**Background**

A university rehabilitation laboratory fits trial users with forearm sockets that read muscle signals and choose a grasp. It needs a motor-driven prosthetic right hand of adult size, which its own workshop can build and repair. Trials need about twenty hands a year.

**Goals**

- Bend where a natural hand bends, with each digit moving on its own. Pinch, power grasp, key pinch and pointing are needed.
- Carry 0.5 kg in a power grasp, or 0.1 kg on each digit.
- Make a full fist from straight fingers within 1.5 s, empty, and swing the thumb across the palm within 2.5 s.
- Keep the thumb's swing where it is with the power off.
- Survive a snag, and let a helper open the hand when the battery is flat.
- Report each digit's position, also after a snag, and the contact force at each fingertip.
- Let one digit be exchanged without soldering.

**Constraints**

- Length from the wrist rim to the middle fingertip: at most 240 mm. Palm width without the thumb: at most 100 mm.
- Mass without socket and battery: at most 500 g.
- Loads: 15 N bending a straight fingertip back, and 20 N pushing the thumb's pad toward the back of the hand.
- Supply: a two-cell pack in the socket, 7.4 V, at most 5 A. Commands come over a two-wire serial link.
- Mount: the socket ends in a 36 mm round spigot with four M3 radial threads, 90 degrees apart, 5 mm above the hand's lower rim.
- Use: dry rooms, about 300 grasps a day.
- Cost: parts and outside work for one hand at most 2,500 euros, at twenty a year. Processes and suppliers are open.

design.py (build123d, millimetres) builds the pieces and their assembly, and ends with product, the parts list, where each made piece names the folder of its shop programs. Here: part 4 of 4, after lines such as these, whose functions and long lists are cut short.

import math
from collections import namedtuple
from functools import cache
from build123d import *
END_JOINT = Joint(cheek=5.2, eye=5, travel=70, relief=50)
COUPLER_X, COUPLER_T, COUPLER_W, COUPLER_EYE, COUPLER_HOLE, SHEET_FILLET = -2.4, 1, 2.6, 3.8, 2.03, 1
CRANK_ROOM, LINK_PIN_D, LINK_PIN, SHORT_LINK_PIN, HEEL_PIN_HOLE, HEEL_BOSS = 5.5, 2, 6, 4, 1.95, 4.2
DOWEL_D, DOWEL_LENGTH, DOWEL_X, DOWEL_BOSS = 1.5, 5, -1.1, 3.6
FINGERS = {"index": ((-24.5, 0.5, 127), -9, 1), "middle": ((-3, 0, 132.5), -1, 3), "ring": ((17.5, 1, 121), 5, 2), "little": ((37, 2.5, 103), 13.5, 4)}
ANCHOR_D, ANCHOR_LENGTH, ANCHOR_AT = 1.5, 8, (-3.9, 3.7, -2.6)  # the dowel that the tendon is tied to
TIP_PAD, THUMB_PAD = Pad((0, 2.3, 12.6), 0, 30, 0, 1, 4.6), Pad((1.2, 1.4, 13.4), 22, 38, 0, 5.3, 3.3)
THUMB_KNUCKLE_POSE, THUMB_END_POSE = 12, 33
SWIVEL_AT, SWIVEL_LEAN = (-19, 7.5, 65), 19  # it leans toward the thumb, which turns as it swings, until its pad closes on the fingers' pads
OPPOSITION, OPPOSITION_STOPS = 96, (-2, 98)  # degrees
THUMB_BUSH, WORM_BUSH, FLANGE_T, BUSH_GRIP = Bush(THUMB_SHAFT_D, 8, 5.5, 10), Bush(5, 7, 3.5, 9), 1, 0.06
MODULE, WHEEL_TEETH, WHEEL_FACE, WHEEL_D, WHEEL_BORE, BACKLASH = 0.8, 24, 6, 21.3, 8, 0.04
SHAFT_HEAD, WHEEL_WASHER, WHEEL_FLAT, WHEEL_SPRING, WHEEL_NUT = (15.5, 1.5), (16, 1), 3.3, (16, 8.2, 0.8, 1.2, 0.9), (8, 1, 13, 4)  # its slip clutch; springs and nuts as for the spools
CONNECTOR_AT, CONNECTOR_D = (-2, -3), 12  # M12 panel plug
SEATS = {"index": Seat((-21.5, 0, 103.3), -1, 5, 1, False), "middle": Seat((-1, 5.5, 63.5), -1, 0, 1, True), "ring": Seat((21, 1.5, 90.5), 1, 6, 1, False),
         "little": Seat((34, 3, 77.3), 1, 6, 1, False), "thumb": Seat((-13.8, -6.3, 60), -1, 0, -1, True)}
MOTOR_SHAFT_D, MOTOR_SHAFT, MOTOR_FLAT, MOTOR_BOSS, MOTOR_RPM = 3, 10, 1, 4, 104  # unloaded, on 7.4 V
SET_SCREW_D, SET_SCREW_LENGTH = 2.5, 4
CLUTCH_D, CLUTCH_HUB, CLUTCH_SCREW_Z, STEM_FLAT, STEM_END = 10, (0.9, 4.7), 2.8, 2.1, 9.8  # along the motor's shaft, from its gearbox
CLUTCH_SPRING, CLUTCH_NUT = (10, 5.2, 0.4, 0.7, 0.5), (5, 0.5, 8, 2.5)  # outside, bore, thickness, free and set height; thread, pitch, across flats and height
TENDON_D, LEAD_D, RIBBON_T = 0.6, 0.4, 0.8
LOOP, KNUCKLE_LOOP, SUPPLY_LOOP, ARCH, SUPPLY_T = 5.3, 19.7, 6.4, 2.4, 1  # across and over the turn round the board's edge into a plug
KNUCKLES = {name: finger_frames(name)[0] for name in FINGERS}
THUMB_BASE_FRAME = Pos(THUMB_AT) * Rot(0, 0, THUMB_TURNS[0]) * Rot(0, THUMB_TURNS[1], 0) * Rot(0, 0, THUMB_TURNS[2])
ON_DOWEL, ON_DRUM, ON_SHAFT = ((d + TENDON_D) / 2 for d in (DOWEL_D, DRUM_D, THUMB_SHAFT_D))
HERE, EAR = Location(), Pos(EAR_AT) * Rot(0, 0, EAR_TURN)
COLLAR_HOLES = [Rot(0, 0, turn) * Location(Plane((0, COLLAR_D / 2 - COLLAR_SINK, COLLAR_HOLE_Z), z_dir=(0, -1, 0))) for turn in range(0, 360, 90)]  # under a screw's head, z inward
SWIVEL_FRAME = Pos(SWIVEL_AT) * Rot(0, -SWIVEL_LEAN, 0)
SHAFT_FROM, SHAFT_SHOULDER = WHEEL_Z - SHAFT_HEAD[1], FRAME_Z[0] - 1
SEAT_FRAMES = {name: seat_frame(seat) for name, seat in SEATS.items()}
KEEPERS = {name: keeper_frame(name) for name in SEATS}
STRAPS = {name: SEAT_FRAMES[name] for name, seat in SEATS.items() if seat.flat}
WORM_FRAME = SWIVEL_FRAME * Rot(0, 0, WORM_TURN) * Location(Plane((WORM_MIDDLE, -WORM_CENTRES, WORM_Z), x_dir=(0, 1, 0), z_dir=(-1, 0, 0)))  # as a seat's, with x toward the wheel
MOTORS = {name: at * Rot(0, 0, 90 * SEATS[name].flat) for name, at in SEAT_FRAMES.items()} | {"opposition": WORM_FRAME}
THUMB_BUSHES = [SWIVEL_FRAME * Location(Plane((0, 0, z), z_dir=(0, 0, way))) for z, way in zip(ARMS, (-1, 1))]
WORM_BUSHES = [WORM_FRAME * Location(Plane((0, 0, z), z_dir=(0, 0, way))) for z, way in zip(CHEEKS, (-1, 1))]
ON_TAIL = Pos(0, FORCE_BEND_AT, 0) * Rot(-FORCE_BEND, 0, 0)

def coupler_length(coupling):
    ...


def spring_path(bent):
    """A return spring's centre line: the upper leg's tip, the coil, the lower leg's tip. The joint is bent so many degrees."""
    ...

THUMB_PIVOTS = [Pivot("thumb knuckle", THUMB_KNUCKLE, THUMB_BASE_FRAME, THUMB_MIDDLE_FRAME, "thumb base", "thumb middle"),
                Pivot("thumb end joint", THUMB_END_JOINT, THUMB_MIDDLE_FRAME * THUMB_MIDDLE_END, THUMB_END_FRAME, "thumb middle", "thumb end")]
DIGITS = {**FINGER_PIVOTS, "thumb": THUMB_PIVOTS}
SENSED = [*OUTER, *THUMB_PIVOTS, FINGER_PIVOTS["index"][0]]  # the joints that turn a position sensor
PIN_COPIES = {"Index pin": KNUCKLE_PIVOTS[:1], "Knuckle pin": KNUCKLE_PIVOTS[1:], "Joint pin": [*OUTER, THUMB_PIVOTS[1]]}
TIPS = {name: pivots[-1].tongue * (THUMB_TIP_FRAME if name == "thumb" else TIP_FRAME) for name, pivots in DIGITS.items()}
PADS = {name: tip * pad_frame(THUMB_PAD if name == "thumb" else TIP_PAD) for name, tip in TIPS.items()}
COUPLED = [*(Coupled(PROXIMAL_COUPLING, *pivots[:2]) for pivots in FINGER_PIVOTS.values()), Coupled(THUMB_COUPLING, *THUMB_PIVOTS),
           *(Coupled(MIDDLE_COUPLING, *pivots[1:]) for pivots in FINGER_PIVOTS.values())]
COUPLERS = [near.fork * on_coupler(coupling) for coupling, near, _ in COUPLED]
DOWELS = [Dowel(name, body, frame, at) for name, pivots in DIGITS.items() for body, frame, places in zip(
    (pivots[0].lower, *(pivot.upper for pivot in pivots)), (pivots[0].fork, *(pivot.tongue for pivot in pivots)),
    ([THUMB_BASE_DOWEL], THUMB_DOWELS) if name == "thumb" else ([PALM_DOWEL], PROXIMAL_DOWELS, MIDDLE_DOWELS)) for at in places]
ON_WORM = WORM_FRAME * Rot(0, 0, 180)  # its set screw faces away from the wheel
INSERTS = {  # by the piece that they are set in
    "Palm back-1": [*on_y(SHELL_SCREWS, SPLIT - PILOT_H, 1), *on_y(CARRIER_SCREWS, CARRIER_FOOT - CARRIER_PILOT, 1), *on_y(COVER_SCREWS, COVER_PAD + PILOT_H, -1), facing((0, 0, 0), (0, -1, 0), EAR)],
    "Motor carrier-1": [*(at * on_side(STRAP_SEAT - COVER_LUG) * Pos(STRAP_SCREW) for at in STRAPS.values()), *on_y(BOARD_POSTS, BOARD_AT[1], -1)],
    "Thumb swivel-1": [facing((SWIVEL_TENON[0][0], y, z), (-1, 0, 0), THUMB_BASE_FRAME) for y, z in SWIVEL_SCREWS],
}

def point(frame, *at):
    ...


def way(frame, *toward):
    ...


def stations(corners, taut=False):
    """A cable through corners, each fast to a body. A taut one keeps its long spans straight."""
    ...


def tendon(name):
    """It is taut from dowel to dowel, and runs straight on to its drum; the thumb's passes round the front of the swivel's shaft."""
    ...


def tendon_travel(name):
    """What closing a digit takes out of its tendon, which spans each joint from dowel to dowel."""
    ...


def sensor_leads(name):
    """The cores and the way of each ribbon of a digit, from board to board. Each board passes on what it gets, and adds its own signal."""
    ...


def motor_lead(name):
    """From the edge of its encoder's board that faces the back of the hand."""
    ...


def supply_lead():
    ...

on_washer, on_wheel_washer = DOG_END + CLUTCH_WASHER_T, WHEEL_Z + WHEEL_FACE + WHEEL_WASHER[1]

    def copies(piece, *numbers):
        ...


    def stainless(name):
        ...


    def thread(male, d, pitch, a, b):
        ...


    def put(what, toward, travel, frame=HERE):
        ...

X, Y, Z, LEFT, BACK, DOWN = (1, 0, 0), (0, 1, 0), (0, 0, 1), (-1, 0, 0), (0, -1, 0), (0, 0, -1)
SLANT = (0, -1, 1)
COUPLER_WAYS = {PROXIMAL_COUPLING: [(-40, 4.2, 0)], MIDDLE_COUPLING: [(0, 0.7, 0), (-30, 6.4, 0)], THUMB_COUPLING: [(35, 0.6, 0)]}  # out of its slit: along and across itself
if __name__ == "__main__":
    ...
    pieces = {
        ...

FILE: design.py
        "Connector nut": {"bought": "panel nut M12 x 1", "material": "brass", "finish": "nickel", "grams": 1.7, **thread(False, CONNECTOR_D, 1, [0, 0, 0], [0, 0, 2.5])},
        "Tendon anchor": stainless(f"ISO2338 {ANCHOR_D}x{ANCHOR_LENGTH}"),
        "Tendon dowel": stainless(f"ISO2338 {DOWEL_D}x{DOWEL_LENGTH}"),
        **{name: stainless(f"ISO2338 {LINK_PIN_D}x{LINK_PIN}") for name in ("Crank pin", "Heel pin")},
        "Short crank pin": stainless(f"ISO2338 {LINK_PIN_D}x{SHORT_LINK_PIN}"),
        "Swivel pin": stainless("coiled spring pin ISO 8750, 2 x 16"),
        "Insert": {"bought": "INSERT M2x3"},
        "Tip insert": {"bought": "INSERT M1.6x3"},
        "Tip screw": stainless("ISO4762 M1.6x6"),
        **{name: stainless("ISO4762 M2x5") for name in ("Board screw", "Cover screw", "Strap screw")},
        **{name: stainless("ISO4762 M2x6") for name in ("Shell screw", "Thumb screw")},
        "Carrier screw": stainless("ISO4762 M2x16"),
        "Foot screw": stainless("ISO4762 M2x10"),
        **{name: {"bought": f"ISO4026 M{SET_SCREW_D}x{SET_SCREW_LENGTH}"} for name in ("Clutch set screw", "Worm set screw")},  # of hardened steel; they go in with threadlocker
    }

    pieces["Clutch hub"]["threads"] = [*thread(False, SET_SCREW_D, 0.45, [CLUTCH_D / 2, 0, CLUTCH_SCREW_Z], [MOTOR_SHAFT_D / 2, 0, CLUTCH_SCREW_Z])["threads"],
                                       *thread(True, *CLUTCH_NUT[:2], [0, 0, on_washer], [0, 0, STEM_END])["threads"]]
    pieces["Thumb shaft"] |= thread(True, *WHEEL_NUT[:2], [0, 0, on_wheel_washer], [0, 0, SHAFT_SHOULDER])

    # The link that each body is built on, each joint's pin, and the pieces of each coupling.
    link = {"palm": "Palm back-1", "thumb base": "Thumb base-1", "thumb middle": "Thumb middle link-1", "thumb end": "Thumb end link-1"}
    for n, name in enumerate(FINGERS, 1):
        link |= {f"{name} proximal": f"Proximal link-{n}" if n < 4 else "Little proximal link-1", f"{name} middle": f"Middle link-{n}", f"{name} end": f"End link-{n}"}
    pin_of = {pivot.name: f"{piece}-{n}" for piece, pivots in PIN_COPIES.items() for n, pivot in enumerate(pivots, 1)}
    couplers = [*copies("Proximal coupler", 1, 2, 3, 4), "Thumb coupler-1", *copies("Middle coupler", 1, 2, 3, 4)]
    crank_plates = [*copies("Crank plate", 1, 2, 3, 4), "Thumb crank plate-1", *copies("Crank plate", 5, 6, 7, 8)]
    crank_pins = [*copies("Crank pin", 1, 2, 3, 4), *copies("Short crank pin", 1, 2, 3, 4, 5)]
    bodies = {body: [copy] for body, copy in link.items()}
    joins, joints, loops, couples, springs, drives, tools, built = [], [], [], [], [], [], [], {}
    posed = {"thumb knuckle": THUMB_KNUCKLE_POSE, "thumb end joint": THUMB_END_POSE}

    def fit(copy, body, host, how):
        bodies[body].append(copy)
        if how:
            joins.append([copy, host, how])

    def pinned(pivot, *then):
        """Fits a joint's pin and sensor, and gives the steps that put them in. The sensor comes on its board."""
        copy, outside = pin_of[pivot.name], pivot.name == "index knuckle"
        fit(copy, pivot.upper, link[pivot.upper], "press")
        steps = [put(copy, LEFT if outside else X, 24 if pivot in SENSED else 20, pivot.fork), *then]
        if pivot not in SENSED:
            return steps
        n = SENSED.index(pivot) + 1
        sensor, rotor, board, screw = (f"{piece}-{n}" for piece in ("Position sensor", "Sensor rotor", "Sensor board", "Lid screw"))
        fit(rotor, pivot.upper, copy, None)
        for each, host, how in ((sensor, board, "solder"), (board, None, None), (screw, None, None)):
            fit(each, pivot.lower, host, how)
        if outside:
            fit("Knuckle sensor cover-1", "palm", link["palm"], "glue")
            steps.append(put("Knuckle sensor cover-1", LEFT, 12, pivot.fork))
        return [*steps, {"group": f"{pivot.name} sensor", "steps": [{"put": [board]}, put([sensor, rotor], X, 5, pivot.fork)]}, put(f"@{pivot.name} sensor", LEFT, 14, pivot.fork), put(screw, LEFT, 14, pivot.fork)]

    def dowelled(name, body, toward):
        """Fits the dowels that guide a digit's tendon in one body, and gives their steps."""
        found = [(f"Tendon dowel-{n}", place.frame) for n, place in enumerate(DOWELS, 1) if (place.digit, place.body) == (name, body)]
        for copy, _ in found:
            fit(copy, body, link[body], "glue")
        return [put(copy, toward, 18, frame) for copy, frame in found]

    def coupled(name, k):
        """Fits a coupler with its crank, and gives the steps that join its link to the next."""
        (coupling, near, far), body, heel_pin = COUPLED[k], f"{COUPLED[k].near.upper} coupler", f"Heel pin-{k + 1}"
        axis = way(near.fork, *LEFT)
        bodies[body] = [couplers[k]]
        fit(crank_plates[k], near.lower, link[near.lower], "press")
        fit(crank_pins[k], near.lower, crank_plates[k], "press")
        fit(heel_pin, far.upper, link[far.upper], "press")
        joints.append({"name": body, "type": "hinge", "on": near.lower, "moves": body, "at": point(COUPLERS[k], 0, 0, COUPLER_T / 2), "axis": axis})
        loops.append({"between": [body, far.upper], "at": point(COUPLERS[k], coupler_length(coupling), 0, COUPLER_T / 2), "axis": axis})
        return [{"group": f"{near.upper} link", "steps": [
            {"put": [link[near.upper]]}, *dowelled(name, near.upper, LEFT if name == "thumb" else X), {"put": [couplers[k]], "path": [way(COUPLERS[k], *move) for move in COUPLER_WAYS[coupling]]},
            {"group": f"{near.upper} crank", "steps": [{"put": [crank_plates[k]]}, put(crank_pins[k], X, 8, near.fork)]}, put(f"@{near.upper} crank", LEFT, 16, near.fork)]},
            put(f"@{near.upper} link", DOWN, 22, far.fork), *pinned(far, put(heel_pin, LEFT, 16, far.fork))]

    joints.append({"name": "opposition", "type": "hinge", "on": "palm", "moves": "thumb base", "at": SWIVEL_AT, "axis": way(SWIVEL_FRAME, *DOWN), "range": [0, OPPOSITION]})
    for n, (name, pivots) in enumerate(DIGITS.items(), 1):
        first, end, frame = pivots[0], pivots[-1].upper, TIPS[name]
        tip, cap, pulp, spring = ("Thumb tip-1", "Thumb cap-1", "Thumb pad-1", "Thumb knuckle spring-1") if name == "thumb" else (f"Fingertip-{n}", f"Tip cap-{n}", f"Grip pad-{n}", f"Joint spring-{n}")
        for pivot in pivots:
            bent = posed.get(pivot.name, 0)
            joints.append({"name": pivot.name, "type": "hinge", "on": pivot.lower, "moves": pivot.upper, "at": point(pivot.fork, 0, 0, 0), "axis": way(pivot.fork, *LEFT),
                           "range": [pivot.joint.rest - bent, pivot.joint.travel - bent]})
        for copy, host, how in ((tip, link[end], None), (f"Tip screw-{n}", tip, None), (cap, tip, "glue"), (f"Force sensor-{n}", tip, "glue"), (pulp, tip, "glue"),
                              (f"Tip insert-{n}", link[end], "press"), (f"Tendon anchor-{n}", link[end], "glue")):
            fit(copy, end, host, how)
        steps = [{"put": [link[end]]}, put(f"Tip insert-{n}", X, 10, frame), put(f"Tendon anchor-{n}", LEFT, 14, frame), put(tip, Z, 10, frame), put(f"Tip screw-{n}", X, 14, frame),
                 put(cap, BACK, 12, PADS[name]), put(f"Force sensor-{n}", BACK, 18, PADS[name] * ON_TAIL), put(pulp, Z, 10, PADS[name])]
        for k in reversed([k for k, each in enumerate(COUPLED) if each.near in pivots]):  # from the tip down
            steps += coupled(name, k)
        built[name] = [*steps, put(spring, X, 14, first.tongue)]
        bodies[first.lower].append(spring)
        upper, _, lower = spring_path(posed.get(first.name, 0))
        springs.append({"copy": spring, "from": [first.upper, point(first.fork, *upper)], "to": [first.lower, point(first.fork, *lower)]})
        spool_turn = math.degrees(tendon_travel(name) / ON_DRUM)
        bodies[f"{name} spool"] = [f"{piece}-{n}" for piece in ("Clutch hub", "Tendon motor shaft", "Clutch set screw", "Clutch plate", "Clutch washer", "Clutch spring", "Clutch nut", "Spool")]
        joints.append({"name": f"{name} spool", "type": "hinge", "on": "palm", "moves": f"{name} spool", "at": SEATS[name].drum, "axis": way(KEEPERS[name], *Z)})
        couples.append({"follows": f"{name} spool", "drive": first.name, "ratio": spool_turn / first.joint.travel, "cable": True})  # the mean over the stroke
        # 380:1 gives 0.1 N m at 0.38 A and 0.2 at the bridge's 0.68 A: 43 and 86 N of tendon, after the keeper's friction. Through the couplers it acts on an arm of
        # 7.6 mm in a straight finger, less 10% at the dowels. The thumb's longer arm makes up for its bend round the shaft. A pull from outside slips the clutch
        # at 0.22 N m, and so does a helper's hand when the power is off. A grasp is held on 0.2 A, as the gears' friction helps (an estimate).
        drives.append({"joint": first.name, "by": [f"Tendon motor-{n}", f"Tendon motor shaft-{n}"], "rated": 0.29, "peak": 0.58, "speed": round(6 * MOTOR_RPM * first.joint.travel / spool_turn)})
        if name == "thumb":  # opposition frees 6 mm of this tendon from the swivel's shaft, which the spool takes in
            drives[-1]["with"] = "opposition"
        tools.append({"on": pulp, "at": point(PADS[name], 0, 0, (THUMB_PAD if name == "thumb" else TIP_PAD).crown), "payload_kg": 0.1})

    built["thumb"] += [{"group": "thumb root", "steps": [{"put": ["Thumb base-1"]}, *dowelled("thumb", "thumb base", SLANT)]}, put("@thumb root", DOWN, 26, THUMB_BASE_FRAME), *pinned(THUMB_PIVOTS[0])]
    wheel_clutch = ["Worm wheel-1", "Wheel washer-1", "Wheel spring-1", "Wheel nut-1"]
    bodies["thumb base"] += ["Thumb swivel-1", "Thumb shaft-1", *wheel_clutch, "Swivel pin-1", *copies("Thumb shim", 1, 2), *copies("Thumb screw", 1, 2), *copies("Insert", 19, 20)]
    bodies["worm"] = ["Worm-1", "Worm axle-1", "Thumb motor shaft-1", "Worm set screw-1", "Worm shim-1"]
    joints.append({"name": "worm", "type": "hinge", "on": "palm", "moves": "worm", "at": point(WORM_FRAME, 0, 0, 0), "axis": way(WORM_FRAME, *DOWN)})
    couples.append({"follows": "worm", "drive": "opposition", "ratio": WHEEL_TEETH, "between": ["Worm-1", "Worm wheel-1"]})
    # 150:1 gives 0.06 N m running and 0.1 at 0.75 A; the worm's 24:1, with PTFE grease on its teeth and in the bushes, passes 27% of it or more.
    drives.append({"joint": "opposition", "by": ["Thumb motor-1", "Thumb motor shaft-1"], "rated": 0.36, "peak": 0.63, "speed": 50})
    hosts = [host for host, places in INSERTS.items() for _ in places]
    joins += [[f"Insert-{n}", host, "press"] for n, host in enumerate(hosts, 1)]  # these and the tips' inserts are melted in
    sockets = [*copies("Sensor socket", 1, 2, 3, 4, 5), *copies("Lead socket", 1, 2, 3, 4, 5, 6), "Knuckle socket-1", "Supply socket-1"]
    joins += [[copy, "Controller board-1", "solder"] for copy in sockets]  # only the headers: their plugs pull out
    joins += [*(["Swivel pin-1", copy, "press"] for copy in ("Thumb shaft-1", "Thumb swivel-1")), *([copy, "Palm back-1", "press"] for copy in copies("Collar sleeve", 1, 2, 3, 4))]
    joins += [[copy, "Motor carrier-1", "press"] for copy in (*copies("Thumb bush", 1, 2), *copies("Worm bush", 1, 2))]

    def tendon_drive(name):
        """The steps that build a motor's clutch, spool and keeper, and lay them into their seat."""
        n, at = list(SEATS).index(name) + 1, MOTORS[name]
        hub, shaft, set_screw, *stack = bodies[f"{name} spool"]
        steps = [{"put": [f"Tendon motor-{n}", shaft]}, put(hub, Z, 12, at), put(set_screw, X, 8, at), *(put(copy, Z, 10, at) for copy in (*stack, f"Keeper-{n}"))]
        return [{"group": f"{name} drive", "steps": steps}, put(f"@{name} drive", X, 25, SEAT_FRAMES[name])]

    order = [{"put": ["Palm back-1"]}, put(copies("Insert", *range(1, 10)), Y, 30), put(copies("Insert", 10, 11), BACK, 10), put("Insert-12", BACK, 10, EAR),
             *(put(f"Collar sleeve-{n}", DOWN, 8, at) for n, at in enumerate(COLLAR_HOLES, 1)), put("Wrist connector-1", DOWN, 30), {"put": ["Connector nut-1"], "path": [[0, 0, 4.3], [0, 30, 0]]}]
    for name in ("middle", "ring", "little", "index"):  # each pin goes in over the next, lower knuckle
        order += [*dowelled(name, "palm", SLANT), {"group": name, "steps": built[name]}, put(f"@{name}", Z, 25, KNUCKLES[name]), *pinned(DIGITS[name][0])]
    carrier = [{"put": ["Motor carrier-1"]}, put(copies("Insert", 15, 16, 17, 18), BACK, 8),
               *({"put": [f"Thumb bush-{n}"], "path": [way(at, 0, 0, -THUMB_BUSH.length - 6), way(SWIVEL_FRAME, 0, 15, 0)]} for n, at in enumerate(THUMB_BUSHES, 1)),
               *({"put": [f"Worm bush-{n}"], "path": [way(at, 0, 0, -WORM_BUSH.length - 1), way(WORM_FRAME, -15, 0, 0)]} for n, at in enumerate(WORM_BUSHES, 1)),
               {"group": "swivel", "steps": [{"put": ["Thumb swivel-1"]}, put(copies("Insert", 19, 20), LEFT, 10, THUMB_BASE_FRAME), put("Thumb shim-1", DOWN, 5, SWIVEL_FRAME), put("Thumb shim-2", Z, 5, SWIVEL_FRAME)]},
               put("@swivel", Y, 35),
               {"group": "wheel", "steps": [{"put": ["Thumb shaft-1"]}, *(put(copy, Z, 58, SWIVEL_FRAME) for copy in wheel_clutch)]},
               put("@wheel", DOWN, 62, SWIVEL_FRAME), put("Swivel pin-1", Y, 20),
               put("Worm-1", LEFT, 15, WORM_FRAME), put("Worm shim-1", LEFT, 15, WORM_FRAME), put("Worm axle-1", Z, 28, WORM_FRAME),
               put(["Thumb motor-1", "Thumb motor shaft-1"], DOWN, 24, WORM_FRAME), put("Worm set screw-1", X, 8, ON_WORM)]
    for n, (name, at) in enumerate(STRAPS.items(), 1):
        carrier += [put(f"Insert-{12 + n}", X, 10, at), *tendon_drive(name), put(f"Motor strap-{n}", X, 10, at), put(f"Strap screw-{n}", X, 10, at)]
    order += [
        {"group": "thumb links", "steps": built["thumb"]},
        {"group": "carrier", "steps": [*carrier, put("@thumb links", Z, 15, THUMB_BASE_FRAME), put(copies("Thumb screw", 1, 2), LEFT, 14, THUMB_BASE_FRAME)]},
        put("@carrier", Y, 50),
        put("Foot screw-1", Y, 25),
        *(step for name in SEATS if name not in STRAPS for step in tendon_drive(name)),
        put("Motor clamp-1", Y, 12),
        put(copies("Carrier screw", 1, 2, 3), Y, 20),
        {"group": "board", "steps": [{"put": ["Controller board-1"]}, put(sockets, BACK, 8)]},
        put("@board", BACK, 20),
        put(copies("Board screw", 1, 2, 3, 4), BACK, 15),
        put("Palm front-1", Y, 30),
        put(copies("Shell screw", 1, 2, 3, 4, 5), Y, 25),
        put("Raised cover-1", BACK, 25),
        put(copies("Cover screw", 1, 2), BACK, 22),
        put("Cover screw-3", BACK, 15, EAR),
    ]

    def grasp(index, others, thumb, opposition):
        return {"index knuckle": index, **{f"{name} knuckle": others for name in ("middle", "ring", "little")}, "thumb knuckle": thumb, "opposition": opposition}

    product = {
        "name": "ProHand myoelectric hand, right",
        "yearly": 20,
        "pieces": pieces,
        "bodies": bodies,
        "joins": joins,
        "joints": joints,
        "stops": [*({"joint": "opposition", "at": at, "between": ["Thumb swivel-1", "Motor carrier-1"]} for at in OPPOSITION_STOPS),
                  *({"joint": f"{name} end joint", "at": END_JOINT.travel, "between": [link[f"{name} end"], link[f"{name} middle"]]} for name in FINGERS)],
        "loops": loops,
        "couples": couples,
        "springs": springs,
        "drives": drives,
        "tools": tools,
        # Supply: 7.4 V from the two-cell pack in the wearer's socket, behind its protection, fuse and stop switch, which cuts all drives.
        #   It comes by the wrist connector, the supply ribbon (three ways a pole) and J13 to F1, 5 A; six stalled motors take 4.2 A.
        # Logic: 3.3 V, 150 mA, from U2 on that supply, for U1, the encoders and the sensors.
        # Motors: one bridge of a DRV8847 each, limited to 0.68 A (opposition: 0.75 A), so that the 6 V windings bear the pack and the 1 A plugs the motors.
        #   U3 drives index and opposition (J6, J7), U4 middle and thumb (J8, J11), U5 ring and little (J9, J10). Each six-way ribbon brings its motor's two Hall channels back to U1;
        #   when they stand still, it pulses a tendon's bridge down to 0.2 A, and turns the worm's off.
        # Sensors: eleven position sensors, each on its board, and five force sensors. A digit's ribbons run from board to board, and the last plugs into the five-way J1 to J5 (index to thumb);
        #   the index knuckle's plugs into J12. They reach U1's sixteen analogue inputs. Every joint but the other three knuckles and opposition is so read directly;
        #   a finger's middle joint gives its knuckle's angle, also after its clutch has slipped. Opposition finds its zero against its stop.
        # Commands: the socket's muscle-signal classifier sends grasps by UART, on the wrist connector's other two poles.
        "cables": [
            *({"d": TENDON_D, "finish": "white cord", "through": tendon(name)} for name in DIGITS),  # polyethylene braid, 400 N; its turns on the drum are left out
            *({"d": LEAD_D, "cores": cores, "finish": f"black plastic, {cores}-core ribbon", "through": stations(lead)} for name in DIGITS for cores, lead in sensor_leads(name)),
            *({"d": RIBBON_T, "cores": 6, "finish": "grey plastic, 6-core ribbon", "through": stations(motor_lead(name))} for name in MOTORS),
            {"d": SUPPLY_T, "cores": 8, "finish": "red plastic, 8-core ribbon", "through": stations(supply_lead())},
        ],
        "order": order,  # tendons and leads are threaded, tied and plugged before the palm's front and the cover go on
        "show": [
            {"move": grasp(51.4, 12, -4, OPPOSITION), "seconds": 2},  # pinch, pad on pad
            {"move": grasp(20, 20, -8, 70), "seconds": 0.6},  # open, with the thumb opposed
            {"move": grasp(65, 68, -4, 65), "seconds": 0.8},  # power grasp
            {"move": grasp(65, 68, 18.8, 65), "seconds": 0.5},  # key pinch, on the index finger's side
            {"move": grasp(5, 68, 10, 45), "seconds": 1},  # pointing
            {"move": grasp(0, 0, 0, 0), "seconds": 1.1},
        ],
        "spec": {
            "grams": 380,
            "volts": 7.4,
            "loads": [  # a straight finger bent back against its stops, and a grasp against the thumb
                {"on": "Fingertip-2", "newtons": 15, "way": way(PADS["middle"], *DOWN), "at": point(PADS["middle"], 0, 0, 0)},
                {"on": "Thumb tip-1", "newtons": 20, "way": BACK, "at": point(PADS["thumb"], 0, 0, 0)},
            ],
        },
        "stands": False,
        "mounted": ["Palm back-1"],
        "part_of": "forearm prosthesis",
    }
